**Background**

Travel trailers rock on their suspension when people move about inside. Owners want a stabilizer scissor jack that stays bolted under each corner, is wound down on arrival and wound up before driving off. It steadies a parked, levelled trailer and doesn't lift wheels. We make pressed and cold-formed chassis hardware and expect to sell 100,000 jacks a year, each with its loose hand tool.

**Goals**

- Folded: at most 125 mm high, 750 mm long and 300 mm wide. Opened: at least 550 mm high.
- Support 20 kN at a height of 500 mm on firm, level ground, without permanent set.
- Raise 4 kN at a height of 450 mm with at most 100 N at the hand.
- Hold its height with the hand off, and stay shut on rough roads.
- Cover at least 150 cm² of ground in plan.
- Weigh at most 6.5 kg without the hand tool.
- Last ten years at 50 set-ups a year.

**Constraints**

- It bolts to the flat underside of the trailer's frame with four 3/8 in screws. Frames differ, so the installer needs a choice of screw positions and at least 3 mm of adjustment either way, along or across the frame.
- Owners' 3/4 in hexagon sockets must also drive it. The drive point may lie 300 mm inside the trailer's side, and the hand must work outside.
- It lives in spray, mud and road salt.
- It carries our standard 45 by 152 mm warning label on a flat face.
- Factory cost should stay under 16 dollars, hand tool included.
- Our furnace takes nothing longer than 200 mm, and final assembly is by hand at benches.

# The design

**Height against length**

The jack must fold to 125 mm and open to 550 mm, so the arms do nearly all the work. I allow 38 mm from the ground to the lower pivots and 31 mm from the upper pivots to the frame. With arms of length L at an angle A from level, the height is 2 L sin A + 69 mm. Arms of 240 mm would give 549 mm even standing upright. Arms of 320 mm would fold to about 759 mm overall. I take 280 mm, which folds to 110 mm high and 679 mm long, and opens to 608 mm at 74 degrees.

A single pin for both arms at the top and another at the bottom would be simplest, but the foot and head could then tip about their pins. I give each arm its own pivot, 52 mm apart, and cut teeth into the arms' inner ends. Meshed arms must keep equal angles, so the foot stays level and under the head. The teeth are coarse, ten to the full circle, with 0.5 mm of backlash for the coat and the pivots' play. They guide and carry no rated load.

Folded, each arm rises only 20.5 mm. The screw then passes between the upper and lower pivot sleeves with 7 mm to spare on each side.

**What the screw must hold**

I rate the jack at 22.2 kN at 508 mm, a little above the request. There the arms stand at 51.6 degrees. The screw pulls 22.2 / tan 51.6° = 17.6 kN, and each arm is pressed with 22.2 / (2 sin 51.6°) = 14.2 kN.

The screw is 664 mm long and the furnace takes 200 mm, so it has to work unhardened. A Tr12 x 3 thread has an 8.5 mm core, which would see 310 MPa and leave little under S355's yield. Tr14 x 3 has a 10.5 mm core and sees 17,600 / 87 = 203 MPa. The thread is rolled on 12.5 mm cold-drawn bar, its pitch diameter, so no metal is cut away.

The 3 mm lead gives an angle of 4.4 degrees, against a friction angle of about 8 degrees, so the thread holds by itself. A two-start thread would halve the 136 turns, but at 8.7 degrees the thread alone would no longer hold. I accept the turns and need no ratchet.

The screw's pull returns through the drive nut and a bronze thrust washer onto a hardened steel washer. The bronze carries 17,600 / 346 = 51 MPa. A ball thrust bearing would turn more easily, but for some 500 set-ups it isn't worth its cost, and it would need sealing against salt.

**The elbows**

At each elbow a 26 mm trunnion passes through four ears. One trunnion is threaded, and the screw spins in the other. On each side of its middle, the threaded one carries half the pull, 8.8 kN, on a lever of about 22 mm; over a section modulus of about 430 mm³ that is 450 MPa. The plain one is cut deeper, and comes to about 490 MPa. S355 would yield, so both are boron steel 23MnB4, headed, drilled, and tempered to HRC 34. Staked caps hold them in, with nylon rings between cap and ear.

An O-ring in the plain trunnion grips the screw and adds drag against road vibration. A collar on the inner side, held by a pinch in the screw, spreads the elbows when the jack folds. A second pinch stops it at full height.

The closing stop needs care. If the screw had to push the folded jack against something solid, its 10.5 mm core would buckle at about 3 kN, and a strong hand on the crank can exceed that. So the screw's tip is riveted over once the jack is wound shut, and the threaded trunnion jams on it. Extra torque then stays between trunnion and tip.

**Pressings that nest**

The arms are 2.5 mm S355 channels. The lower arms are 52 mm wide and fold inside the 58 mm upper ones with 0.5 mm a side. The lower arms' wall ribs are therefore pressed inwards. Folded, their webs lie underneath like troughs, so they have drain holes.

Two different lower arms would need two dies. Instead the teeth on one wall sit half a pitch from those on the other, and the arm meshes with a copy of itself turned end for end. One progressive die makes 200,000 a year. The upper arms differ anyway: the far one has a long rib, while the drive one keeps its web flat for the label and has a short hump near the elbow. They are blanked, pressed and pierced in line.

The foot is a 3.5 mm bow-tie pressing, 220 by 111 mm. Its waist clamps the pivot sleeves and its ends flare for area. The walls drop through the flare, so their rims hardly stretch. At the top, one wide pressing could span both sides, but two identical angle brackets come from one smaller die. Each has four slots in a cross and two round holes. Pressings are powder coated; the trunnions get zinc flake, and the screw and other headed steel pieces zinc.

The pivots are bought 3/8-16 bolts and lock nuts, clamping tempered 12.7 mm tube sleeves on which the arms turn. The clamp can then be tight while the arm stays free. The upper arms run between bought M12 washers.

**Turning it from outside**

The drive nut has a 19 mm hexagon for 3/4 in sockets. It screws onto the bar and is locked by a plug weld. The crank is a brace in 15 mm rod, with its grip in line with the socket and a 150 mm throw between them. By full height the hexagon moves 204 mm further in, so one that lies 300 mm in when folded ends 504 mm in. A throw that began 340 mm from the hexagon would then be some 160 mm short of the trailer's side. It begins at about 545 mm, and so swings outside at every height. The polypropylene grip turns freely between a pinch and the riveted rod end.

**Putting it together**

The drive nut is welded to the screw, and the socket to the crank, before zinc. Washers and O-ring slide onto the screw. Each elbow is built from two arms, a trunnion, rings and caps. The screw goes through the plain trunnion, the collar follows, and the screw is pinched twice. The far elbow is wound on. The lower arms are meshed and bolted into the foot, then the upper arms between the brackets. The jack is wound shut, the tip riveted and the thread greased. The label goes on last; the crank gets its grip and is packed beside it.

**Check against the brief**

- Folded size: met, at 110 mm high, 679 mm long and 266 mm wide. Opened, the screw's tip runs out to 522 mm from the jack's middle, and needs clear room there.
- Opened height: met, 608 mm.
- 20 kN at 500 mm: missed without the toothed plates described below, because bent teeth would let the loaded jack fold sideways; to be tested with them. The hand sums hold for the screw, at 203 MPa against a yield of 355, and for the trunnions, at 490 against some 900; the arms, pivots and brackets are still to be worked out. But the foot needs a hard, flat pad, and a stiff frame must bear on the brackets beside their legs. Below about 400 mm the 22.2 kN rating no longer holds; at 300 mm the screw's limit is about 14 kN.
- Hand force: to be tested. At 450 mm the pull is 4.3 kN. Thread and washer friction bring the torque to about 10 N m, or 67 N at 150 mm.
- Holding under load: to be tested with a greased thread; the lead angle is below the expected friction angle. Staying shut on the road: to be tested.
- Ground area: met, about 167 cm² in plan. On hard ground less touches, because the sole's rib and rounded edges stand clear.
- Mass: estimated at 5.9 kg without the toothed plates described below, to be weighed with them. Eight plates of some 18 cm², as thick as the arms' walls, would add about 0.3 kg.
- Ten years' use, and spray, mud and salt: to be tested.
- Mounting: met. A 3/8 in screw has 3.7 mm either way along a 17 mm slot, and the cross has two slots for each direction. The slots are 13 mm wide, so the screws need washers under their heads.
- Drive: met, with a 19 mm hexagon.
- Reach: met. A hexagon 300 mm in when folded lies 504 mm in at full height, and the throw begins about 545 mm from it, 40 mm outside the trailer's side. The 204 mm of shaft that this travel takes cost some 0.3 kg of rod and a longer package.
- Label: not shown. The drive arm's flat is 45 mm wide, with nothing to spare across it, so any error in pressing or placing puts the label's edge on a bend. The arm needs tighter bends or more width.
- Furnace: met; only small pieces are hardened, the longest being the trunnions at 72 mm.
- Bench assembly: not shown. Pinching the screw, riveting its tip and the crank rod's end, and staking the caps take presses, whose forces and fit at a bench must be worked out.
- Cost: not costed. Pieces, coats and labour must be priced against the 16 dollars before release, toothed plates included. The shared lower arm and bracket, the unhardened screw and the plain thrust washer serve it.

The backlash leaves an estimated 4 mm of free sway at 508 mm. A load on one end of the foot, or a hard push along the screw, can bend the teeth. Nothing else keeps the head over the foot, so a loaded jack could then fold sideways. Toothed plates must be welded to the arms' inner ends, inside the lower arms and outside the upper ones, then tested under load; their thickness is still to be worked out from a rocking trailer's push and the unevenness that a level pad leaves, and may lengthen the upper pivots. They can't save a foot that stands on one end: 90 mm off its middle, 22.2 kN makes a moment of 2 kN m, which the teeth take on a lever of about 60 mm, a little over the pivots' spacing, and so with 33 kN. So the instructions must demand a hard, level pad under the whole foot. The brief asks only for firm, level ground, so this stays open: either the brief is changed to allow the pad, or the foot and teeth must be made stronger.

I haven't yet put the toothed plates into the model that follows, and the jack can't be released without them.

design.py (build123d, millimetres) builds the pieces and their assembly, and ends with product, the parts list, where each made piece names the folder of its shop programs. Its other words: bodies: what moves as one, the first standing still; joins: how the copies of a body hold; joints: a tree, each at 0 in the pose drawn; holds_by: the pair that keeps a setting, or hand, or load; stops: copies that meet at the end of a range; loops: pins that close a linkage; couples: gears, screws, belts and cables; order: each copy with the way it comes from, and how far; show: about six seconds of the product at work; set: formed after fitting; beside: lies by the product; carries: the load of its use; yearly: how many are made in a year; spec: the ratings, loads, sizes and flows of such a product.

FILE: design.py
"""Bolt-on scissor stabilizer jack, 24 in class, folded, with its crank beside it."""
from math import asin, cos, degrees, radians, sin, tan

from build123d import *


# Linkage
ARM = 280  # pivot to trunnion
PIVOT_Y = 26  # half the bolt spacing, and the pitch radius of the teeth
FOOT_BOLT_Z = 38
RISE = 20.5  # of each arm when folded
TURNS = 136  # of the screw, to full height with the arms at 74 degrees
SHUT = degrees(asin(RISE / ARM))
ELBOW_Y = PIVOT_Y + ARM * cos(radians(SHUT))
ELBOW_Z = FOOT_BOLT_Z + RISE
TOP_BOLT_Z = ELBOW_Z + RISE

# Arms: y runs from the pivot toward the elbow, z toward the web
ARM_T, ARM_R = 2.5, 4  # sheet, inside bend radius
UPPER_W, SIDE_PLAY = 58, 0.5
MESH_PLAY = 0.3  # a side at the pivots, which keeps the teeth in line
LOWER_W = UPPER_W - 2 * (ARM_T + SIDE_PLAY)  # nests in the upper arm
WEB_Z, WALL_EDGE = 27, 12  # the web's outer face over the line of the pivots, and the walls' free edge under it
EAR_R, EAR_OUT = 20, 2  # the ear's round end, and its centre beyond the trunnion
EAR_ROOT = 240  # the wall deepens from here, so that there is no neck beside the trunnion
PIVOT_HOLE, EAR_HOLE = 13, 26.4
WEB_FROM, WEB_TO, WEB_CORNER_R = 12, 255, 3
INNER_NOTCH, OUTER_NOTCH = 10, 6  # depth of the arcs that end the web
WEB_HOLE_D, WEB_HOLES = 12.5, (49, 232)
DRAIN_D, DRAINS = 12.5, range(61, 214, 76)  # in the lower arms
RIB_Y, RIB = 141, (132, 13, 2.5)  # middle; length and width of the flat top, height
HUMP_FROM, HUMP_FULL, HUMP_R, HUMP_H = 215, 228, 11, 6  # its tip, where it reaches full height, radius, height
WALL_RIB_Y, WALL_RIB_Z, WALL_RIB = 145, 4, (190, 8, 2)  # in the lower arms
TEETH, WALL_TEETH, PRESSURE, BACKLASH = 10, 3, 27, 0.5  # to the full circle and on a wall; the backlash allows for the coat and the pivots' play
TIP_R, ROOT_R, TIP_FILLET, ROOT_FILLET = 30.8, 20.6, 0.8, 2.5  # a contact ratio of 1.13
FAR_TOOTH = 185  # the last one, in degrees from the arm's length, away from the web
DRIVE_TOOTH = FAR_TOOTH - 180 / TEETH
LUG_FROM, LUG_TO, LUG_ROOT, LUG_PLAY = 17, 27, 44, 0.2  # folded, the upper arms' lugs stand on the foot's walls
LABEL_Y, LABEL, LABEL_R = 135, (45, 152, 0.2), 3  # kept to the flat of the web

# Brackets: x runs out from the leg
BRACKET_T, BRACKET_R = 3.5, 5
BRACKET_L, BRACKET_W = 101, 82
BRACKET_H, BRACKET_LEG, BRACKET_LIP = 31, 43, 13  # top over the bolts, depth of leg and lips
SLOT, CROSS_X, SLOT_OFFSET = (17, 13), 36, 15.5  # for 3/8 in mounting screws
MOUNT_HOLE_D, MOUNT_HOLE_X, MOUNT_HOLE_Y = 10.3, 82.5, 17  # a normal clearance for the same screws
DENT_Y, DENT_R, DENT_DEPTH, DENT_EDGE = 23, 7.5, 7.5, 4.5

# Foot
FOOT_T, FOOT_R = 3.5, 5
FOOT_L, FOOT_W = 220, 111
FOOT_INSIDE = LOWER_W + 2 * MESH_PLAY  # the walls spring open a little, and the bolts draw them onto the sleeves
FOOT_WAIST, FOOT_TURN = 40, (39, 68)  # half the straight waist, and where the flare's curve reverses
FOOT_H, FOOT_END_H = 47.5, 16  # of the walls
FOOT_KNEE = (72, 30)  # the walls drop to this through the hollow of the flare, so that their rims hardly stretch
SOLE_RIB = (170, 16, 3)  # pressed up from the sole

# Pivots
BOLT_D, BOLT_PITCH, BOLT_AF, BOLT_HEAD, BOLT_THREAD = 9.525, 25.4 / 16, 14.3, 6, 25.4  # 3/8-16 UNC, tightened to 20 N m
TOP_BOLT_L, FOOT_BOLT_L, BOLT_HOLE = 88.9, 76.2, 9.9
NUT_HEX, NUT_H = 8.5, 11.5
SLEEVE_D, SLEEVE_WALL = 12.7, 1.4  # 1/2 in tube, clamped by the bolt; the arm turns on it
WASHER = (13, 24, 2.5)  # bore, outside, thickness
TOP_SLEEVE_L = UPPER_W + 2 * (WASHER[2] + MESH_PLAY)

# Trunnions
TRUNNION_D = 26
SPACER = (EAR_HOLE, 29, 3)
TRUNNION_L = UPPER_W + 2 * (SPACER[2] + SIDE_PLAY)
SEAT_D, WASHER_SEAT, INNER_SEAT = 29, 4, 1.5  # spot faces and their depths
TIP_SEAT_D = 19  # the screw's riveted tip lies sunk in the threaded trunnion
GLAND_D, GLAND_H = 16.5, 3.4  # under the bearing washer: the plain trunnion squeezes the brake O-ring by a fifth onto the screw
GLAND_MOUTH_D, GLAND_LEAD_IN = 17.3, 60
CAP_D, CAP_H = 28, 3.5
SPIGOT_D, GROOVE_D, GROOVE_L = 16, 14.5, 2  # each cap is staked into a groove round a spigot of its trunnion

# Screw, and what sits on it
SCREW_D, SCREW_PITCH = 14, 3  # Tr14 x 3
BAR_D = SCREW_D - SCREW_PITCH / 2  # the thread is rolled up from bar of its pitch diameter, and drawn as that bar
DRAW = TURNS * SCREW_PITCH  # the elbows' approach over the whole stroke
NUT_D, NUT_PITCH, NUT_THREAD_L = 12.7, 25.4 / 20, 28  # 1/2-20 UNF, cut on the bar: it takes the drive nut's pull, and a weld locks it
THREAD_FROM = 41  # the bar is plain under the O-ring
TIP_D, TIP_H = 18, 2.5  # riveted with the jack wound shut: the nut jams on it, so that more torque can't buckle the screw
PINCH_W, PINCH_L = 20, 14  # the thread is pinched behind the collar, and where the threaded trunnion stops at full height
SCREW_HOLE, SLIP_BORE = 14.5, 14.3  # in the plain trunnion, and in what slides onto the screw
ORING_CORD = 2.5
BEARING_WASHER = (SLIP_BORE, 28.6, 4)
THRUST_WASHER = (SLIP_BORE, 25.4, 2.5)  # greased bronze, sheltered in the drive nut's flange
HEX_AF, DRIVE_NUT_L = 19, 32  # the standard 3/4 in drive hexagon
FLANGE_AF, FLANGE_H, NECK_D, NECK_H, NECK_CONE = 29, 8, 28, 1.5, 3
RECESS_D, RECESS_H = 25.8, 1.5  # for the thrust washer
WELD_ROOM = 6  # the screw ends short of the nut's mouth, for the weld
COLLAR_D, COLLAR_NOSE_D, COLLAR_CONE = 28, 21, 7
COLLAR_L, END_PLAY = 14, 0.5
SEAT_Y = -ELBOW_Y - TRUNNION_D / 2 + WASHER_SEAT
THRUST_Y = SEAT_Y - BEARING_WASHER[2]
DRIVE_NUT_Y = THRUST_Y - THRUST_WASHER[2] + RECESS_H
SCREW_Y = DRIVE_NUT_Y - DRIVE_NUT_L + WELD_ROOM
SCREW_L = ELBOW_Y + TRUNNION_D / 2 - SCREW_Y
COLLAR_Y = -ELBOW_Y + TRUNNION_D / 2 - INNER_SEAT + END_PLAY  # it spreads the elbows to fold the jack
OPEN_STOP = ELBOW_Y - DRAW - TRUNNION_D / 2 + INNER_SEAT - SCREW_Y  # along the screw

# Crank
ROD_D, ROD_R, CRANK_BEND = 15, 18, 84  # centre-line radius and angle of the four bends
SHAFT_L, THROW, HANDLE_L, GRIP_END_L = 555, 150, 142, 177  # the shaft allows for the hexagon's way inward, half the draw
LEAN = THROW / tan(radians(CRANK_BEND))
ROD_L = SHAFT_L + HANDLE_L + 2 * LEAN + GRIP_END_L
SWELL_W, SWELL_L = 20, 17  # the grip turns freely between this pinch and the rod's riveted end
ROD_HEAD_D, ROD_HEAD_H = 20, 3
SOCKET_D, SOCKET_NECK_D, SOCKET_L, SOCKET_CONE = 29, 20, 40, 16
SOCKET_AF, SOCKET_DEPTH, SOCKET_MOUTH_D = 19.3, 20, 24  # a countersunk 3/4 in socket
SOCKET_BORE, SOCKET_BORE_L = 15.3, 14  # the rod's seat
GRIP_D, GRIP_MOUTH_D, GRIP_END_D, GRIP_L, GRIP_BELLY = 33, 30, 32, 100, 42  # the belly is measured from the outer end
GRIP_RECESS_D, GRIP_RECESS_H = 21.5, 2
GRIP_BORE, GRIP_WALL, GRIP_DRAFT = 15.4, 3, 0.6  # cored from the outer end
GRIP_RIBS, GRIP_SINK, GRIP_PLAY = 6, 2, 0.5  # ribs guide it on the rod, whose head lies sunk in its end
ROD_Y = SOCKET_L - SOCKET_BORE_L
GRIP_Y = ROD_Y + ROD_L + GRIP_SINK
CRANK_LIFT = degrees(asin((GRIP_D - SOCKET_D) / 2 / (GRIP_Y - GRIP_BELLY)))
CRANK_ROLL = degrees(asin(((SOCKET_D + GRIP_D) / 2 - ROD_D) / 2 / THROW))
CRANK = Pos(-132, -352, SOCKET_D / 2) * Rot(0, 0, 2.5) * Rot(CRANK_LIFT, -CRANK_ROLL, 0)

STANDING, HANGING = (Align.CENTER, Align.CENTER, Align.MIN), (Align.CENTER, Align.CENTER, Align.MAX)


def tooth():
    """One stub tooth along +x. Each flank is the involute's arc at the pitch point."""
    half = 90 / TEETH - degrees(BACKLASH / 4 / PIVOT_Y)
    with BuildSketch() as sketch:
        Circle(TIP_R)
        for side in (1, -1):
            with PolarLocations(PIVOT_Y * cos(radians(PRESSURE)), 1, side * (half - PRESSURE)):
                Circle(PIVOT_Y * sin(radians(PRESSURE)), mode=Mode.INTERSECT)
        fillet([v for v in sketch.vertices() if v.X > PIVOT_Y and abs(v.Y) > 0.01], TIP_FILLET)
    return sketch.sketch


def wall_outline(last_tooth, lug):
    """An arm's wall in (y, z), run on past the web."""
    one_tooth = tooth()
    lug_face = [(y, y * tan(radians(SHUT)) - (TOP_BOLT_Z - FOOT_H - LUG_PLAY) / cos(radians(SHUT))) for y in (LUG_FROM, LUG_TO)]
    with BuildSketch() as wall:
        Circle(ROOT_R)
        with Locations((ARM + EAR_OUT, 0)):
            Circle(EAR_R)
        Polygon((0, EAR_R), (0, -WALL_EDGE), (EAR_ROOT, -WALL_EDGE), (ARM + EAR_OUT, -EAR_R), (ARM + EAR_OUT, EAR_R), align=None)
        with PolarLocations(0, WALL_TEETH, -last_tooth, WALL_TEETH * 360 / TEETH):
            add(one_tooth)
        if lug:
            Polygon((0, 0), *lug_face, (LUG_ROOT, -WALL_EDGE), align=None)
            fillet([wall.vertices().sort_by_distance(corner)[0] for corner in lug_face], 2)
        split(bisect_by=Plane.XZ.offset(-EAR_R))
        fillet([v for v in wall.vertices() if abs(Vector(v).length - ROOT_R) < 0.01 and v.X < WEB_FROM and v.Y < EAR_R - 1], ROOT_FILLET)
        fillet([v for v in wall.vertices() if abs(v.Y + WALL_EDGE) < 0.01], 15)
        with Locations((WEB_FROM, 0)):
            Rectangle(WEB_TO - WEB_FROM, WEB_Z + 2 * HUMP_H, align=Align.MIN)
        fillet([wall.vertices().sort_by_distance((y, EAR_R))[0] for y in (WEB_FROM, WEB_TO)], WEB_CORNER_R)
    return wall.sketch


def upper_walls(last_tooth):
    return 2 * [wall_outline(last_tooth, lug=True)]


def lower_walls():
    """Their teeth lie half a pitch apart, so that the arm meshes with a copy of itself."""
    return [wall_outline(last_tooth, lug=False) for last_tooth in (FAR_TOOTH, DRIVE_TOOTH)]


def web_cuts(width):
    """The arcs that end an arm's web, seen from above."""
    flat = width / 2 - ARM_T - ARM_R
    with BuildSketch() as cuts:
        for y, depth in ((WEB_FROM, INNER_NOTCH), (WEB_TO, -OUTER_NOTCH)):
            with BuildLine():
                arc = ThreePointArc((flat, y), (0, y + depth), (-flat, y))
                Line(arc @ 0, arc @ 1)
            make_face()
    return cuts.sketch


def channel_form(width, inset):
    """A channel's outer face (inset 0) or inner face (inset ARM_T), as a block."""
    with BuildPart() as block:
        with Locations((0, ARM / 2, WEB_Z - inset)):
            Box(width - 2 * inset, ARM + 100, 80, align=HANGING)
        fillet(block.edges().filter_by(Axis.Y).group_by(Axis.Z)[-1], ARM_R + ARM_T - inset)
    return block.part


def bead(length, width, height, edge):
    """An embossed rib along x: a flat top with flanks at 45 degrees."""
    with BuildPart() as form:
        with BuildSketch():
            SlotOverall(length + 2 * height, width + 2 * height)
        extrude(amount=height, taper=45)
        fillet(form.edges().group_by(Axis.Z)[-1], edge)
    return form.part


def far_arm_form(inset):
    narrower = 2 * inset * tan(radians(45 / 2))
    channel, rib = channel_form(UPPER_W, inset), bead(RIB[0] - narrower, RIB[1] - narrower, RIB[2], ARM_T + 1 - inset)
    with BuildPart() as block:
        add([channel, Plane((0, RIB_Y, WEB_Z - inset), (0, 1, 0)) * rib])
        fillet(block.faces().filter_by(Plane.XY).sort_by(Axis.Z)[-2].inner_wires()[0].edges(), 1 + inset)
    return block.part


def drive_arm_form(inset):
    channel, axis_z = channel_form(UPPER_W, inset), WEB_Z + HUMP_H - HUMP_R
    nose_r = ((HUMP_FULL - HUMP_FROM) ** 2 + HUMP_H**2) / (2 * HUMP_H)
    with BuildPart() as block:
        with BuildSketch(Plane.XY.offset(axis_z)):
            with BuildLine():
                nose = JernArc((HUMP_R - inset, HUMP_FULL), (0, -1), nose_r - inset, -64)
                Polyline(nose @ 1, (0, (nose @ 1).Y), (0, ARM + 50), (HUMP_R - inset, ARM + 50), nose @ 0)
            make_face()
        revolve(axis=Axis((0, 0, axis_z), (0, 1, 0)))
        add(channel)
        fillet([e for e in block.edges() if abs(e.center().Z - WEB_Z + inset) < 0.01 and abs(e.center().X) < HUMP_R and HUMP_FROM - 1 < e.center().Y < ARM + 40], 1 + inset)
    return block.part


def arm(width, outer, inner, walls, hole_d, holes):
    """A channel between two forms, trimmed to its toothed walls (right, left) and its web."""
    cuts = web_cuts(width)
    with BuildPart() as part:
        for side, wall in zip((1, -1), walls):
            with BuildSketch(Plane.YZ):
                add(wall)
                Circle(PIVOT_HOLE / 2, mode=Mode.SUBTRACT)
                with Locations((ARM, 0)):
                    Circle(EAR_HOLE / 2, mode=Mode.SUBTRACT)
            extrude(amount=width, dir=(side, 0, 0))
        add(outer, mode=Mode.INTERSECT)
        add(inner, mode=Mode.SUBTRACT)
        with BuildSketch():
            add(cuts)
            with Locations(*[(0, y) for y in holes]):
                Circle(hole_d / 2)
        extrude(amount=2 * WEB_Z, dir=(0, 0, 1), mode=Mode.SUBTRACT)
    return part.part


def make_far_arm():
    return arm(UPPER_W, far_arm_form(0), far_arm_form(ARM_T), upper_walls(FAR_TOOTH), WEB_HOLE_D, WEB_HOLES)


def make_drive_arm():
    return arm(UPPER_W, drive_arm_form(0), drive_arm_form(ARM_T), upper_walls(DRIVE_TOOTH), WEB_HOLE_D, WEB_HOLES[:1])


def make_lower_arm():
    plain, rib = arm(LOWER_W, channel_form(LOWER_W, 0), channel_form(LOWER_W, ARM_T), lower_walls(), DRAIN_D, DRAINS), bead(*WALL_RIB, ARM_T / 2)
    with BuildPart() as part:
        add(plain)
        for side in (1, -1):
            outside = Plane((side * LOWER_W / 2, WALL_RIB_Y, WALL_RIB_Z), (0, 1, 0), (-side, 0, 0))
            add(outside.offset(ARM_T) * rib)
            add(outside * rib, mode=Mode.SUBTRACT)
    return part.part


def make_label():
    with BuildPart() as label:
        with BuildSketch():
            RectangleRounded(LABEL[0], LABEL[1], LABEL_R)
        extrude(amount=LABEL[2])
    return label.part


def bracket_form(inset):
    """The bracket's outer face (inset 0) or inner face, as a block: the top on z = 0, the leg on x = 0, two dents across the corner."""
    with BuildPart() as block:
        with Locations((inset, 0, -inset)):
            Box(BRACKET_L + 10 - 2 * inset, BRACKET_W - 2 * inset, BRACKET_LEG + 10, align=(Align.MIN, Align.CENTER, Align.MAX))
        fillet(block.faces().sort_by(Axis.Z)[-1].edges().sort_by(Axis.X)[:3] + block.edges().filter_by(Axis.Z).group_by(Axis.X)[0], BRACKET_R + BRACKET_T - inset)
        with Locations(*[Location((0, y, 0), (0, 45, 0)) for y in (DENT_Y, -DENT_Y)]), Locations((DENT_DEPTH - DENT_R, 0)):
            Cylinder(DENT_R + inset, BRACKET_LEG, rotation=(0, 0, 180), mode=Mode.SUBTRACT)
        dents = [face for face in block.faces().filter_by(GeomType.CYLINDER) if face.is_circular_concave]
        fillet([edge for face in dents for edge in face.edges()], DENT_EDGE - inset)
    return block.part


def make_bracket():
    outer, inner = bracket_form(0), bracket_form(BRACKET_T)
    with BuildPart() as bracket:
        add(outer)
        add(inner, mode=Mode.SUBTRACT)
        with BuildSketch(Plane.XZ) as side:
            lip = [(BRACKET_LIP, -BRACKET_LEG), (BRACKET_LIP, -BRACKET_LIP), (BRACKET_L, -BRACKET_LIP)]
            Polygon((0, 0), (0, -BRACKET_LEG), *lip, (BRACKET_L, 0), align=None)
            for corner, radius in zip(lip, (5, 15, 5)):
                fillet(side.vertices().sort_by_distance(corner)[0], radius)
        extrude(amount=BRACKET_W, both=True, mode=Mode.INTERSECT)
        with BuildSketch():
            with Locations((CROSS_X, 0)), PolarLocations(SLOT_OFFSET, 4):
                SlotOverall(*SLOT)
            with Locations((MOUNT_HOLE_X, MOUNT_HOLE_Y), (MOUNT_HOLE_X, -MOUNT_HOLE_Y)):
                Circle(MOUNT_HOLE_D / 2)
        extrude(amount=-BRACKET_T, mode=Mode.SUBTRACT)
        with BuildSketch(Plane.YZ):
            with Locations((PIVOT_Y, -BRACKET_H), (-PIVOT_Y, -BRACKET_H)):
                Circle(BOLT_HOLE / 2)
        extrude(amount=BRACKET_T, mode=Mode.SUBTRACT)
    return bracket.part


def foot_form(inset):
    """The bow-tie's outer face (inset 0) or inner face, as a block."""
    waist, wider = FOOT_INSIDE / 2 + FOOT_T, 2 * inset * tan(radians(45 / 2))
    rib = bead(SOLE_RIB[0] + wider, SOLE_RIB[1] + wider, SOLE_RIB[2], 1 + inset)
    with BuildPart() as block:
        with BuildSketch(Plane.XY.offset(inset)):
            with BuildLine():
                straight = Line((waist, 0), (waist, FOOT_WAIST))
                hollow = TangentArc(straight @ 1, FOOT_TURN, tangent=(0, 1))
                flare = TangentArc(FOOT_TURN, (FOOT_W / 2, FOOT_L / 2), tangent=hollow % 1)
                run_out = PolarLine(flare @ 1, 20, direction=flare % 1)
                Line(run_out @ 1, (0, (run_out @ 1).Y))
                mirror(about=Plane.YZ)
                mirror(about=Plane.XZ)
            make_face()
            if inset:
                offset(amount=-inset)
        extrude(amount=FOOT_H + 10)
        fillet(block.edges().group_by(Axis.Z)[0].filter_by(Axis.X, reverse=True), FOOT_R + FOOT_T - inset)
        add(Plane((0, 0, inset), (0, 1, 0)) * rib, mode=Mode.SUBTRACT)
        fillet(block.faces().filter_by(Plane.XY).sort_by(Axis.Z)[0].inner_wires()[0].edges(), FOOT_T + 1 - inset)
    return block.part


def make_foot():
    outer, inner, end, top = foot_form(0), foot_form(FOOT_T), FOOT_L / 2, PIVOT_Y + LUG_TO
    with BuildPart() as foot:
        add(outer)
        add(inner, mode=Mode.SUBTRACT)
        with BuildSketch(Plane.YZ) as side:
            half = [(end, 0), (end, FOOT_END_H), FOOT_KNEE, (top, FOOT_H)]
            Polygon(*half, *[(-y, z) for y, z in reversed(half)], align=None)
            fillet([v for v in side.vertices() if v.Y > FOOT_END_H + 1], 10)
            fillet([v for v in side.vertices() if abs(v.Y - FOOT_END_H) < 0.01], 5)
            with Locations((PIVOT_Y, FOOT_BOLT_Z), (-PIVOT_Y, FOOT_BOLT_Z)):
                Circle(BOLT_HOLE / 2, mode=Mode.SUBTRACT)
        extrude(amount=FOOT_W, both=True, mode=Mode.INTERSECT)
    return foot.part


def ring(bore, outside, length):
    with BuildPart() as part:
        Cylinder(outside / 2, length, align=STANDING)
        Hole(bore / 2)
    return part.part


def make_top_sleeve():
    return ring(SLEEVE_D - 2 * SLEEVE_WALL, SLEEVE_D, TOP_SLEEVE_L)


def make_foot_sleeve():
    return ring(SLEEVE_D - 2 * SLEEVE_WALL, SLEEVE_D, FOOT_INSIDE)


def make_side_washer():
    return ring(*WASHER)


def make_spacer_ring():
    return ring(*SPACER)


def make_bearing_washer():
    return ring(*BEARING_WASHER)


def make_thrust_washer():
    return ring(*THRUST_WASHER)


def hexagon(height):
    """A bolt's head or a nut's body."""
    with BuildPart() as part:
        Cylinder(0.6 * BOLT_AF, height, align=STANDING)
        chamfer(part.edges().filter_by(GeomType.CIRCLE), 0.11 * BOLT_AF)
        with BuildSketch():
            RegularPolygon(BOLT_AF / 2, 6, major_radius=False)
        extrude(amount=height, mode=Mode.INTERSECT)
    return part.part


def bolt(length):
    head = hexagon(BOLT_HEAD)
    with BuildPart() as part:
        Cylinder(BOLT_D / 2, length, align=HANGING)
        chamfer(part.edges().sort_by(Axis.Z)[0], BOLT_PITCH / 2)
        add(head)
    return part.part


def make_top_bolt():
    return bolt(TOP_BOLT_L)


def make_foot_bolt():
    return bolt(FOOT_BOLT_L)


def make_lock_nut():
    body = hexagon(NUT_HEX)
    with BuildPart() as nut:
        Cylinder(0.47 * BOLT_AF, NUT_H, align=STANDING)
        fillet(nut.edges().sort_by(Axis.Z)[-1], 1.2)
        add(body)
        Hole(BOLT_D / 2)
    return nut.part


def section(*corners):
    """Half the section of a round piece, from corners (r, z), or (r, z, radius) where they are rounded."""
    with BuildSketch() as sketch:
        Polygon(*[corner[:2] for corner in corners], align=None)
        for corner in corners:
            if len(corner) == 3:
                fillet(sketch.vertices().sort_by_distance(corner[:2])[0], corner[2])
    return sketch.sketch

def trunnion_section():
    end, groove, spigot = TRUNNION_L / 2, GROOVE_D / 2, SPIGOT_D / 2
    half = [(TRUNNION_D / 2, end, 0.4), (groove, end), (groove, end + GROOVE_L), (spigot, end + GROOVE_L), (spigot, end + CAP_H), (0, end + CAP_H)]
    return section(*[(x, -z, *radius) for x, z, *radius in reversed(half)], *half)


def trunnion(cross_hole, *seats):
    """Along z, with a spigot for a cap on each end. The screw crosses it along y; the first seat (diameter, depth) faces the drive nut."""
    profile = Plane.XZ * trunnion_section()
    with BuildPart() as part:
        revolve(profile, Axis.Z)
        for side, (diameter, depth) in zip((Plane.XZ, Plane.ZX), seats):
            with Locations(side.offset(TRUNNION_D / 2)):
                CounterBoreHole(cross_hole / 2, diameter / 2, depth)
    return part.part


def make_threaded_trunnion():
    return trunnion(SCREW_D, (SEAT_D, INNER_SEAT), (TIP_SEAT_D, TIP_H))

def make_plain_trunnion():
    body = trunnion(SCREW_HOLE, (SEAT_D, WASHER_SEAT), (SEAT_D, INNER_SEAT))
    with BuildPart() as part:
        add(body)
        with Locations(Plane.XZ.offset(TRUNNION_D / 2 - WASHER_SEAT)):
            CounterSinkHole(GLAND_D / 2, GLAND_MOUTH_D / 2, GLAND_H, GLAND_LEAD_IN)
    return part.part


def cap_section():
    groove, spigot = GROOVE_D / 2, SPIGOT_D / 2
    return section((groove, 0), (CAP_D / 2, 0, 0.5), (CAP_D / 2, CAP_H, 2), (spigot, CAP_H), (spigot, GROOVE_L), (groove, GROOVE_L))


def make_cap():
    profile = Plane.XZ * cap_section()
    with BuildPart() as cap:
        revolve(profile, Axis.Z)
    return cap.part


def pinched(rod, shoulder, diameter, width, length):
    """The rod, squeezed so that it spreads along the shoulder plane's x; behind that plane it runs back into the round."""
    with BuildPart() as part:
        add(rod)
        with BuildSketch(shoulder):
            Circle(diameter)
        extrude(amount=-length, mode=Mode.SUBTRACT)
        with BuildSketch(shoulder):
            Ellipse(width / 2, diameter**2 / width / 2)
        with BuildSketch(shoulder.offset(-length)):
            Circle(diameter / 2)
        loft()
    return part.part


def rivet_head(diameter, height):
    with BuildPart() as head:
        Cylinder(diameter / 2, height, align=HANGING)
        fillet(head.edges().sort_by(Axis.Z)[-1], 2)
    return head.part


def make_lead_screw():
    tip = Pos(0, 0, SCREW_L) * rivet_head(TIP_D, TIP_H)
    with BuildPart() as bar:
        Cylinder(BAR_D / 2, SCREW_L - TIP_H, align=STANDING)
        chamfer(bar.edges().sort_by(Axis.Z)[0], 1)
        add(tip)
    screw = bar.part
    for z, facing in ((COLLAR_Y + COLLAR_L - SCREW_Y, -1), (OPEN_STOP, 1)):
        screw = pinched(screw, Plane((0, 0, z), (1, 0, 0), (0, 0, facing)), BAR_D, PINCH_W, PINCH_L)
    return screw


def drive_nut_section():
    """Through the corners of both hexagons."""
    flange, drive, neck = FLANGE_AF / 2 / cos(radians(30)), HEX_AF / 2 / cos(radians(30)), FLANGE_H + NECK_H
    return section((0, RECESS_H), (RECESS_D / 2, RECESS_H), (RECESS_D / 2, 0), (FLANGE_AF / 2, 0), (flange, 1.5), (flange, FLANGE_H - 1.5), (NECK_D / 2, FLANGE_H), (NECK_D / 2, neck),
                   (drive, neck + NECK_CONE), (drive, DRIVE_NUT_L - 2), (drive - 2, DRIVE_NUT_L), (0, DRIVE_NUT_L))


DRIVE_NUT_FLATS = ((FLANGE_AF, 0, FLANGE_H), (HEX_AF, FLANGE_H + NECK_H + NECK_CONE, DRIVE_NUT_L))  # across flats, from, to


def make_drive_nut():
    profile = Plane.XZ * drive_nut_section()
    with BuildPart() as nut:
        revolve(profile, Axis.Z)
        for across, low, high in DRIVE_NUT_FLATS:
            with BuildSketch(Plane.XY.offset(low)):
                Circle(across)
                RegularPolygon(across / 2, 6, major_radius=False, mode=Mode.SUBTRACT)
            extrude(amount=high - low, mode=Mode.SUBTRACT)
        Hole(NUT_D / 2)
    return nut.part


def make_o_ring():
    with BuildPart() as part:
        Torus((BAR_D + ORING_CORD) / 2, ORING_CORD / 2)
    return part.part


def collar_section():
    return section((0, 0), (COLLAR_NOSE_D / 2, 0, 1), (COLLAR_D / 2, COLLAR_CONE, 4), (COLLAR_D / 2, COLLAR_L, 1), (0, COLLAR_L))


def make_collar():
    profile = Plane.XZ * collar_section()
    with BuildPart() as collar:
        revolve(profile, Axis.Z)
        Hole(SLIP_BORE / 2)
    return collar.part


def crank_corners():
    """A brace: the grip lies on the socket's axis, and the throw between them."""
    return [(0, 0), (0, SHAFT_L), (-THROW, SHAFT_L + LEAN), (-THROW, SHAFT_L + LEAN + HANDLE_L), (0, ROD_L - GRIP_END_L), (0, ROD_L)]


def bent_rod():
    with BuildPart() as rod:
        with BuildLine():
            FilletPolyline(*crank_corners(), radius=ROD_R)
        with BuildSketch(Plane.XZ):
            Circle(ROD_D / 2)
        sweep()
    return rod.part


def make_crank_rod():
    shoulder = Plane((0, ROD_L + GRIP_SINK - GRIP_L + GRIP_RECESS_H - GRIP_PLAY, 0), (1, 0, 0), (0, 1, 0))
    body, head = pinched(bent_rod(), shoulder, ROD_D, SWELL_W, SWELL_L), Plane.ZX.offset(ROD_L) * rivet_head(ROD_HEAD_D, ROD_HEAD_H)
    with BuildPart() as rod:
        add([body, head])
    return rod.part


def socket_section():
    r, bore, floor, lead_in = SOCKET_D / 2, SOCKET_BORE / 2, SOCKET_L - SOCKET_BORE_L, 3
    return section((0, lead_in), (SOCKET_MOUTH_D / 2 - lead_in, lead_in), (SOCKET_MOUTH_D / 2, 0), (r, 0, 1.5), (r, SOCKET_L - SOCKET_CONE, 1),
                   (SOCKET_NECK_D / 2, SOCKET_L), (bore, SOCKET_L), (bore, floor), (0, floor))


def make_socket():
    profile = Plane.XZ * socket_section()
    with BuildPart() as socket:
        revolve(profile, Axis.Z)
        with BuildSketch():
            RegularPolygon(SOCKET_AF / 2, 6, major_radius=False)
        extrude(amount=SOCKET_DEPTH, mode=Mode.SUBTRACT)
    return socket.part


def make_grip():
    """From the outer end to the mouth: a shell with a flange at the mouth, and ribs that stand on the flange."""
    recess = GRIP_L - GRIP_RECESS_H
    flange, core = recess - GRIP_WALL, GRIP_END_D / 2 - GRIP_WALL
    with BuildPart() as grip:
        with BuildSketch(Plane.XZ) as profile:
            with BuildLine():
                end = Line((GRIP_END_D / 2, 0), (GRIP_D / 2, GRIP_BELLY))
                side = TangentArc(end @ 1, (GRIP_MOUTH_D / 2, GRIP_L), tangent=(-tan(radians(GRIP_DRAFT)), 1))
                Polyline(side @ 1, (GRIP_RECESS_D / 2, GRIP_L), (GRIP_RECESS_D / 2, recess), (GRIP_BORE / 2, recess), (GRIP_BORE / 2, flange),
                         (core - flange * tan(radians(GRIP_DRAFT)), flange), (core, 0), end @ 0)
            make_face()
            chamfer(profile.vertices().sort_by_distance(end @ 0)[0], 1)
            fillet([profile.vertices().sort_by_distance(corner)[0] for corner in (side @ 1, (core, flange))], 1)
        revolve(axis=Axis.Z)
        with BuildSketch(Plane.XY.offset(flange)):
            with PolarLocations(GRIP_BORE / 2 + 0.05, GRIP_RIBS):
                Rectangle(core + 1.2 - GRIP_BORE / 2, GRIP_WALL, align=(Align.MIN, Align.CENTER))
        extrude(amount=-flange, taper=GRIP_DRAFT)
        with BuildSketch():
            Circle(GRIP_RECESS_D / 2)
        extrude(amount=GRIP_SINK + ROD_HEAD_H + GRIP_PLAY, taper=2 * GRIP_DRAFT, mode=Mode.SUBTRACT)
    return grip.part


if __name__ == "__main__":
    ALONG_X, ALONG_MINUS_X, ALONG_Y, ALONG_MINUS_Y = Rot(0, 90, 0), Rot(0, -90, 0), Rot(-90, 0, 0), Rot(90, 0, 0)
    END_FOR_END = Rot(0, 0, 180)
    upper = Location((0, PIVOT_Y, TOP_BOLT_Z), (-SHUT, 0, 0))
    lower = Location((0, PIVOT_Y, FOOT_BOLT_Z), (SHUT, 180, 0))
    mount = Pos(TOP_SLEEVE_L / 2, 0, TOP_BOLT_Z + BRACKET_H)
    on_screw = lambda y: Pos(0, y, ELBOW_Z)
    pivots, elbows = (-PIVOT_Y, PIVOT_Y), (-ELBOW_Y, ELBOW_Y)
    top_clamp, foot_clamp = TOP_SLEEVE_L / 2 + BRACKET_T, FOOT_INSIDE / 2 + FOOT_T
    lower_arm, bracket, spacer, cap, nut = make_lower_arm(), make_bracket(), make_spacer_ring(), make_cap(), make_lock_nut()
    top_sleeve, foot_sleeve, washer, top_bolt, foot_bolt = make_top_sleeve(), make_foot_sleeve(), make_side_washer(), make_top_bolt(), make_foot_bolt()
    assembly = Compound(children=[
        Pos() * make_foot(),  # Foot-1
        END_FOR_END * lower * lower_arm,  # Lower arm-1
        lower * lower_arm,  # Lower arm-2
        END_FOR_END * upper * make_drive_arm(),  # Drive arm-1
        upper * make_far_arm(),  # Far arm-1
        END_FOR_END * upper * Pos(0, LABEL_Y, WEB_Z) * make_label(),  # Label-1
        END_FOR_END * mount * bracket,  # Bracket-1
        mount * bracket,  # Bracket-2
        *[Pos(-FOOT_INSIDE / 2, y, FOOT_BOLT_Z) * ALONG_X * foot_sleeve for y in pivots],  # Foot sleeve
        *[Pos(-foot_clamp, y, FOOT_BOLT_Z) * ALONG_MINUS_X * foot_bolt for y in pivots],  # Foot bolt
        *[Pos(-TOP_SLEEVE_L / 2, y, TOP_BOLT_Z) * ALONG_X * top_sleeve for y in pivots],  # Top sleeve
        *[Pos(0, y, TOP_BOLT_Z) * way * Pos(0, 0, TOP_SLEEVE_L / 2 - WASHER[2]) * washer for y in pivots for way in (ALONG_MINUS_X, ALONG_X)],  # Side washer
        *[Pos(-top_clamp, y, TOP_BOLT_Z) * ALONG_MINUS_X * top_bolt for y in pivots],  # Top bolt
        *[Pos(x, y, z) * ALONG_X * nut for x, z in ((foot_clamp, FOOT_BOLT_Z), (top_clamp, TOP_BOLT_Z)) for y in pivots],  # Lock nut
        on_screw(-ELBOW_Y) * ALONG_X * make_plain_trunnion(),  # Plain trunnion-1
        on_screw(ELBOW_Y) * ALONG_X * make_threaded_trunnion(),  # Threaded trunnion-1
        *[on_screw(y) * way * Pos(0, 0, TRUNNION_L / 2 - SPACER[2]) * spacer for y in elbows for way in (ALONG_MINUS_X, ALONG_X)],  # Spacer ring
        *[on_screw(y) * way * Pos(0, 0, TRUNNION_L / 2) * cap for y in elbows for way in (ALONG_MINUS_X, ALONG_X)],  # Cap
        on_screw(SCREW_Y) * ALONG_Y * make_lead_screw(),  # Lead screw-1
        on_screw(DRIVE_NUT_Y) * ALONG_MINUS_Y * make_drive_nut(),  # Drive nut-1
        on_screw(SEAT_Y) * ALONG_MINUS_Y * make_bearing_washer(),  # Bearing washer-1
        on_screw(SEAT_Y + GLAND_H - ORING_CORD / 2) * ALONG_Y * make_o_ring(),  # O-ring-1
        on_screw(THRUST_Y) * ALONG_MINUS_Y * make_thrust_washer(),  # Thrust washer-1
        on_screw(COLLAR_Y) * ALONG_Y * make_collar(),  # Collar-1
        CRANK * ALONG_Y * make_socket(),  # Socket-1
        CRANK * Pos(0, ROD_Y, 0) * make_crank_rod(),  # Crank rod-1
        CRANK * Pos(0, GRIP_Y, 0) * ALONG_MINUS_Y * make_grip(),  # Grip-1
    ])

BLACK, ZINC, DARK = "black paint", "zinc steel", "#2e3033 zinc"
WIND = 360 * TURNS
X, MINUS_X, Y, MINUS_Y, UP, DOWN = [1, 0, 0], [-1, 0, 0], [0, 1, 0], [0, -1, 0], [0, 0, 1], [0, 0, -1]
NEAR_ELBOW, FAR_ELBOW = [0, -ELBOW_Y, ELBOW_Z], [0, ELBOW_Y, ELBOW_Z]
TO_GRIP = Plane(CRANK).y_dir
product = {
    "name": "Scissor stabilizer jack with crank",
    "yearly": 100000,
    "pieces": {
        "Foot": {"folder": "foot", "material": "structural steel S355", "finish": BLACK},
        "Lower arm": {"folder": "lower_arm", "material": "structural steel S355", "finish": BLACK},
        "Drive arm": {"folder": "drive_arm", "material": "structural steel S355", "finish": BLACK},
        "Far arm": {"folder": "far_arm", "material": "structural steel S355", "finish": BLACK},
        "Bracket": {"folder": "bracket", "material": "structural steel S355", "finish": BLACK},
        "Label": {"folder": "label", "material": "PVC", "finish": "white plastic"},
        "Foot sleeve": {"folder": "foot_sleeve", "material": "steel C45", "finish": DARK},
        "Top sleeve": {"folder": "top_sleeve", "material": "steel C45", "finish": ZINC},
        "Plain trunnion": {"folder": "plain_trunnion", "material": "bolt steel 23MnB4", "finish": DARK},
        "Threaded trunnion": {"folder": "threaded_trunnion", "material": "bolt steel 23MnB4", "finish": DARK,
                              "threads": [{"male": False, "d": SCREW_D, "pitch": SCREW_PITCH, "from": [0, INNER_SEAT - TRUNNION_D / 2, 0], "to": [0, TRUNNION_D / 2 - TIP_H, 0]}]},
        "Spacer ring": {"folder": "spacer_ring", "material": "PA6", "finish": "black plastic"},
        "Cap": {"folder": "cap", "material": "cold-heading steel C10C", "finish": ZINC, "set": True},
        "Lead screw": {"folder": "lead_screw", "material": "structural steel S355", "finish": "#7a6a40 zinc", "set": True,
                       "threads": [{"male": True, "d": SCREW_D, "pitch": SCREW_PITCH, "from": [0, 0, SCREW_L - TIP_H], "to": [0, 0, THREAD_FROM]},
                                   {"male": True, "d": NUT_D, "pitch": NUT_PITCH, "from": [0, 0, 0], "to": [0, 0, NUT_THREAD_L]}]},
        "Drive nut": {"folder": "drive_nut", "material": "cold-heading steel C10C", "finish": ZINC,
                      "threads": [{"male": False, "d": NUT_D, "pitch": NUT_PITCH, "from": [0, 0, RECESS_H], "to": [0, 0, DRIVE_NUT_L]}]},
        "Bearing washer": {"folder": "bearing_washer", "material": "steel C45", "finish": DARK},
        "Thrust washer": {"folder": "thrust_washer", "material": "phosphor bronze", "finish": "bronze"},
        "Collar": {"folder": "collar", "material": "cold-heading steel C10C", "finish": ZINC},
        "Socket": {"folder": "socket", "material": "cold-heading steel C10C", "finish": ZINC},
        "Crank rod": {"folder": "crank_rod", "material": "structural steel S355", "finish": ZINC, "set": True},
        "Grip": {"folder": "grip", "material": "PP", "finish": "black plastic"},
        "Side washer": {"bought": "ISO7089 M12", "finish": DARK},
        **{name: {"bought": f"hex bolt 3/8-16 UNC x {inches} in, grade 8", "material": "alloy steel 42CrMo4", "finish": ZINC,
                  "threads": [{"male": True, "d": BOLT_D, "pitch": BOLT_PITCH, "from": [0, 0, BOLT_THREAD - length], "to": [0, 0, -length]}]}
           for name, inches, length in (("Top bolt", "3-1/2", TOP_BOLT_L), ("Foot bolt", "3", FOOT_BOLT_L))},
        "Lock nut": {"bought": "nylon-insert lock nut 3/8-16 UNC", "material": "cold-heading steel C10C", "finish": ZINC,
                     "threads": [{"male": False, "d": BOLT_D, "pitch": BOLT_PITCH, "from": [0, 0, 0], "to": [0, 0, NUT_H]}]},
        "O-ring": {"bought": "ORING 12.5x2.5", "material": "rubber NBR"},
    },
    # Washers, spacer rings and the collar are free to turn; each is listed with the piece that it mostly stays with
    "bodies": {
        "foot": ["Foot-1"],
        "near leg": ["Lower arm-1"],
        "far leg": ["Lower arm-2"],
        "drive arm": ["Drive arm-1", "Label-1"],
        "far arm": ["Far arm-1"],
        "head": ["Bracket-1", "Bracket-2", "Top sleeve-1", "Top sleeve-2", "Top bolt-1", "Top bolt-2", "Lock nut-3", "Lock nut-4", *[f"Side washer-{n}" for n in (1, 2, 3, 4)]],
        "plain trunnion": ["Plain trunnion-1", "Spacer ring-1", "Spacer ring-2", "Cap-1", "Cap-2", "Bearing washer-1"],
        "threaded trunnion": ["Threaded trunnion-1", "Spacer ring-3", "Spacer ring-4", "Cap-3", "Cap-4"],
        "screw": ["Lead screw-1", "Drive nut-1", "Thrust washer-1", "O-ring-1", "Collar-1"],
        "grip": ["Grip-1"],
    },
    "joins": [
        ["Drive nut-1", "Lead screw-1", "weld"],  # MIG plug weld in the mouth of the hexagon
        ["Socket-1", "Crank rod-1", "weld"],  # TIG, round the socket's neck
        *[[f"Cap-{n}", f"{kind} trunnion-1", "stake"] for n, kind in enumerate(("Plain", "Plain", "Threaded", "Threaded"), 1)],
        ["Label-1", "Drive arm-1", "glue"],
    ],
    # The arms' hinges follow the screw, each through 70 degrees and the elbows twice as far, and have no range of their own
    "joints": [
        {"name": "near leg", "type": "hinge", "on": "foot", "moves": "near leg", "at": [0, -PIVOT_Y, FOOT_BOLT_Z], "axis": MINUS_X},
        {"name": "far leg", "type": "hinge", "on": "foot", "moves": "far leg", "at": [0, PIVOT_Y, FOOT_BOLT_Z], "axis": X},
        {"name": "near elbow", "type": "hinge", "on": "near leg", "moves": "drive arm", "at": NEAR_ELBOW, "axis": X},
        {"name": "head", "type": "hinge", "on": "drive arm", "moves": "head", "at": [0, -PIVOT_Y, TOP_BOLT_Z], "axis": MINUS_X},
        {"name": "far arm", "type": "hinge", "on": "head", "moves": "far arm", "at": [0, PIVOT_Y, TOP_BOLT_Z], "axis": MINUS_X},
        {"name": "plain trunnion", "type": "hinge", "on": "near leg", "moves": "plain trunnion", "at": NEAR_ELBOW, "axis": X},
        {"name": "crank", "type": "hinge", "on": "plain trunnion", "moves": "screw", "at": NEAR_ELBOW, "axis": Y, "range": [0, WIND],
         "holds_by": ["O-ring-1", "Plain trunnion-1"]},  # against vibration; under load the thread locks itself
        {"name": "draw", "type": "slide", "on": "plain trunnion", "moves": "threaded trunnion", "at": FAR_ELBOW, "axis": MINUS_Y},  # the nut's travel on the screw
        {"name": "grip", "type": "hinge", "on": "foot", "moves": "grip", "at": list((CRANK * Pos(0, GRIP_Y - GRIP_BELLY, 0)).position), "axis": list(TO_GRIP)},  # on the loose crank
    ],
    "loops": [
        {"between": ["far leg", "threaded trunnion"], "at": FAR_ELBOW, "axis": X},
        {"between": ["far arm", "threaded trunnion"], "at": FAR_ELBOW, "axis": X},
    ],
    "couples": [
        {"follows": "draw", "drive": "crank", "ratio": SCREW_PITCH / 360, "between": ["Threaded trunnion-1", "Lead screw-1"]},
        {"follows": "far leg", "drive": "near leg", "ratio": 1, "between": ["Lower arm-2", "Lower arm-1"]},
        {"follows": "far arm", "drive": "head", "ratio": 1, "between": ["Far arm-1", "Drive arm-1"]},
    ],
    "stops": [
        {"joint": "crank", "at": 0, "between": ["Threaded trunnion-1", "Lead screw-1"]},  # the riveted tip
        {"joint": "near leg", "at": 0, "between": ["Drive arm-1", "Foot-1"]},  # the lugs, which keep the folded jack from rattling
        {"joint": "draw", "at": DRAW, "between": ["Threaded trunnion-1", "Lead screw-1"]},  # the pinch
    ],
    "order": [
        {"group": "spindle", "steps": [
            {"put": ["Lead screw-1"]},
            {"put": ["Drive nut-1"], "from": MINUS_Y, "travel": 40},
            *[{"put": [copy], "from": Y, "travel": SCREW_L} for copy in ("Thrust washer-1", "Bearing washer-1", "O-ring-1")]]},
        *[{"group": elbow, "steps": [
            {"put": [leg]},
            {"put": [upper_arm], "from": UP, "travel": 60},
            {"put": [pin], "from": X, "travel": 80},
            *[{"put": [f"{piece}-{first + n}"], "from": way, "travel": 20} for piece in ("Spacer ring", "Cap") for n, way in enumerate((MINUS_X, X))]]}
          for elbow, leg, upper_arm, pin, first in (("near elbow", "Lower arm-1", "Drive arm-1", "Plain trunnion-1", 1), ("far elbow", "Lower arm-2", "Far arm-1", "Threaded trunnion-1", 3))],
        {"put": ["@near elbow"]},
        {"put": ["@spindle"], "from": MINUS_Y, "travel": SCREW_L},
        {"put": ["Collar-1"], "from": Y, "travel": SCREW_L},
        {"put": ["@far elbow"], "from": Y, "travel": 2 * ARM},
        {"put": ["Foot sleeve-1", "Foot sleeve-2"], "from": X, "travel": 70},
        {"put": ["Foot-1"], "from": DOWN, "travel": 60},
        {"put": ["Foot bolt-1", "Foot bolt-2"], "from": MINUS_X, "travel": 90},
        {"put": ["Lock nut-1", "Lock nut-2"], "from": X, "travel": 30},
        {"put": ["Top sleeve-1", "Top sleeve-2"], "from": X, "travel": 80},
        {"put": ["Side washer-1", "Side washer-3"], "from": MINUS_X, "travel": 20},
        {"put": ["Side washer-2", "Side washer-4"], "from": X, "travel": 20},
        {"put": ["Bracket-1"], "from": MINUS_X, "travel": 20},
        {"put": ["Bracket-2"], "from": X, "travel": 20},
        {"put": ["Top bolt-1", "Top bolt-2"], "from": MINUS_X, "travel": 100},
        {"put": ["Lock nut-3", "Lock nut-4"], "from": X, "travel": 30},
        {"put": ["Label-1"], "from": UP, "travel": 20},
        {"group": "crank", "steps": [
            {"put": ["Crank rod-1"]},
            {"put": ["Socket-1"], "from": list(-TO_GRIP), "travel": 30},
            {"put": ["Grip-1"], "from": list(TO_GRIP), "travel": GRIP_L}]},
        {"put": ["@crank"], "from": MINUS_X, "travel": 100},
    ],
    # The static rating of 5,000 lb is given at the working height of 508, on firm, flat ground; the trailer's frame bears on the brackets beside their legs
    "carries": [{"on": ["Bracket-1", "Bracket-2"], "newtons": 22200}],
    "spec": {
        "size": [None, None, TOP_BOLT_Z + BRACKET_H],
        # Raising 4.45 kN with the arms at 45 degrees pulls the screw with the same force. The arm works through the loose crank's throw
        "work": [{"drive": "crank", "by": "arm", "out": "draw", "travel": DRAW, "newtons": 4450}],
        "loads": [{"joint": "crank", "newton_metres": 250 * THROW / 1000}],  # a hand's full force on the crank
    },
    "beside": ["Crank rod-1", "Socket-1", "Grip-1"],
    "show": [{"move": {"crank": WIND}, "seconds": 4}, {"move": {"crank": 0}, "seconds": 3}],
}
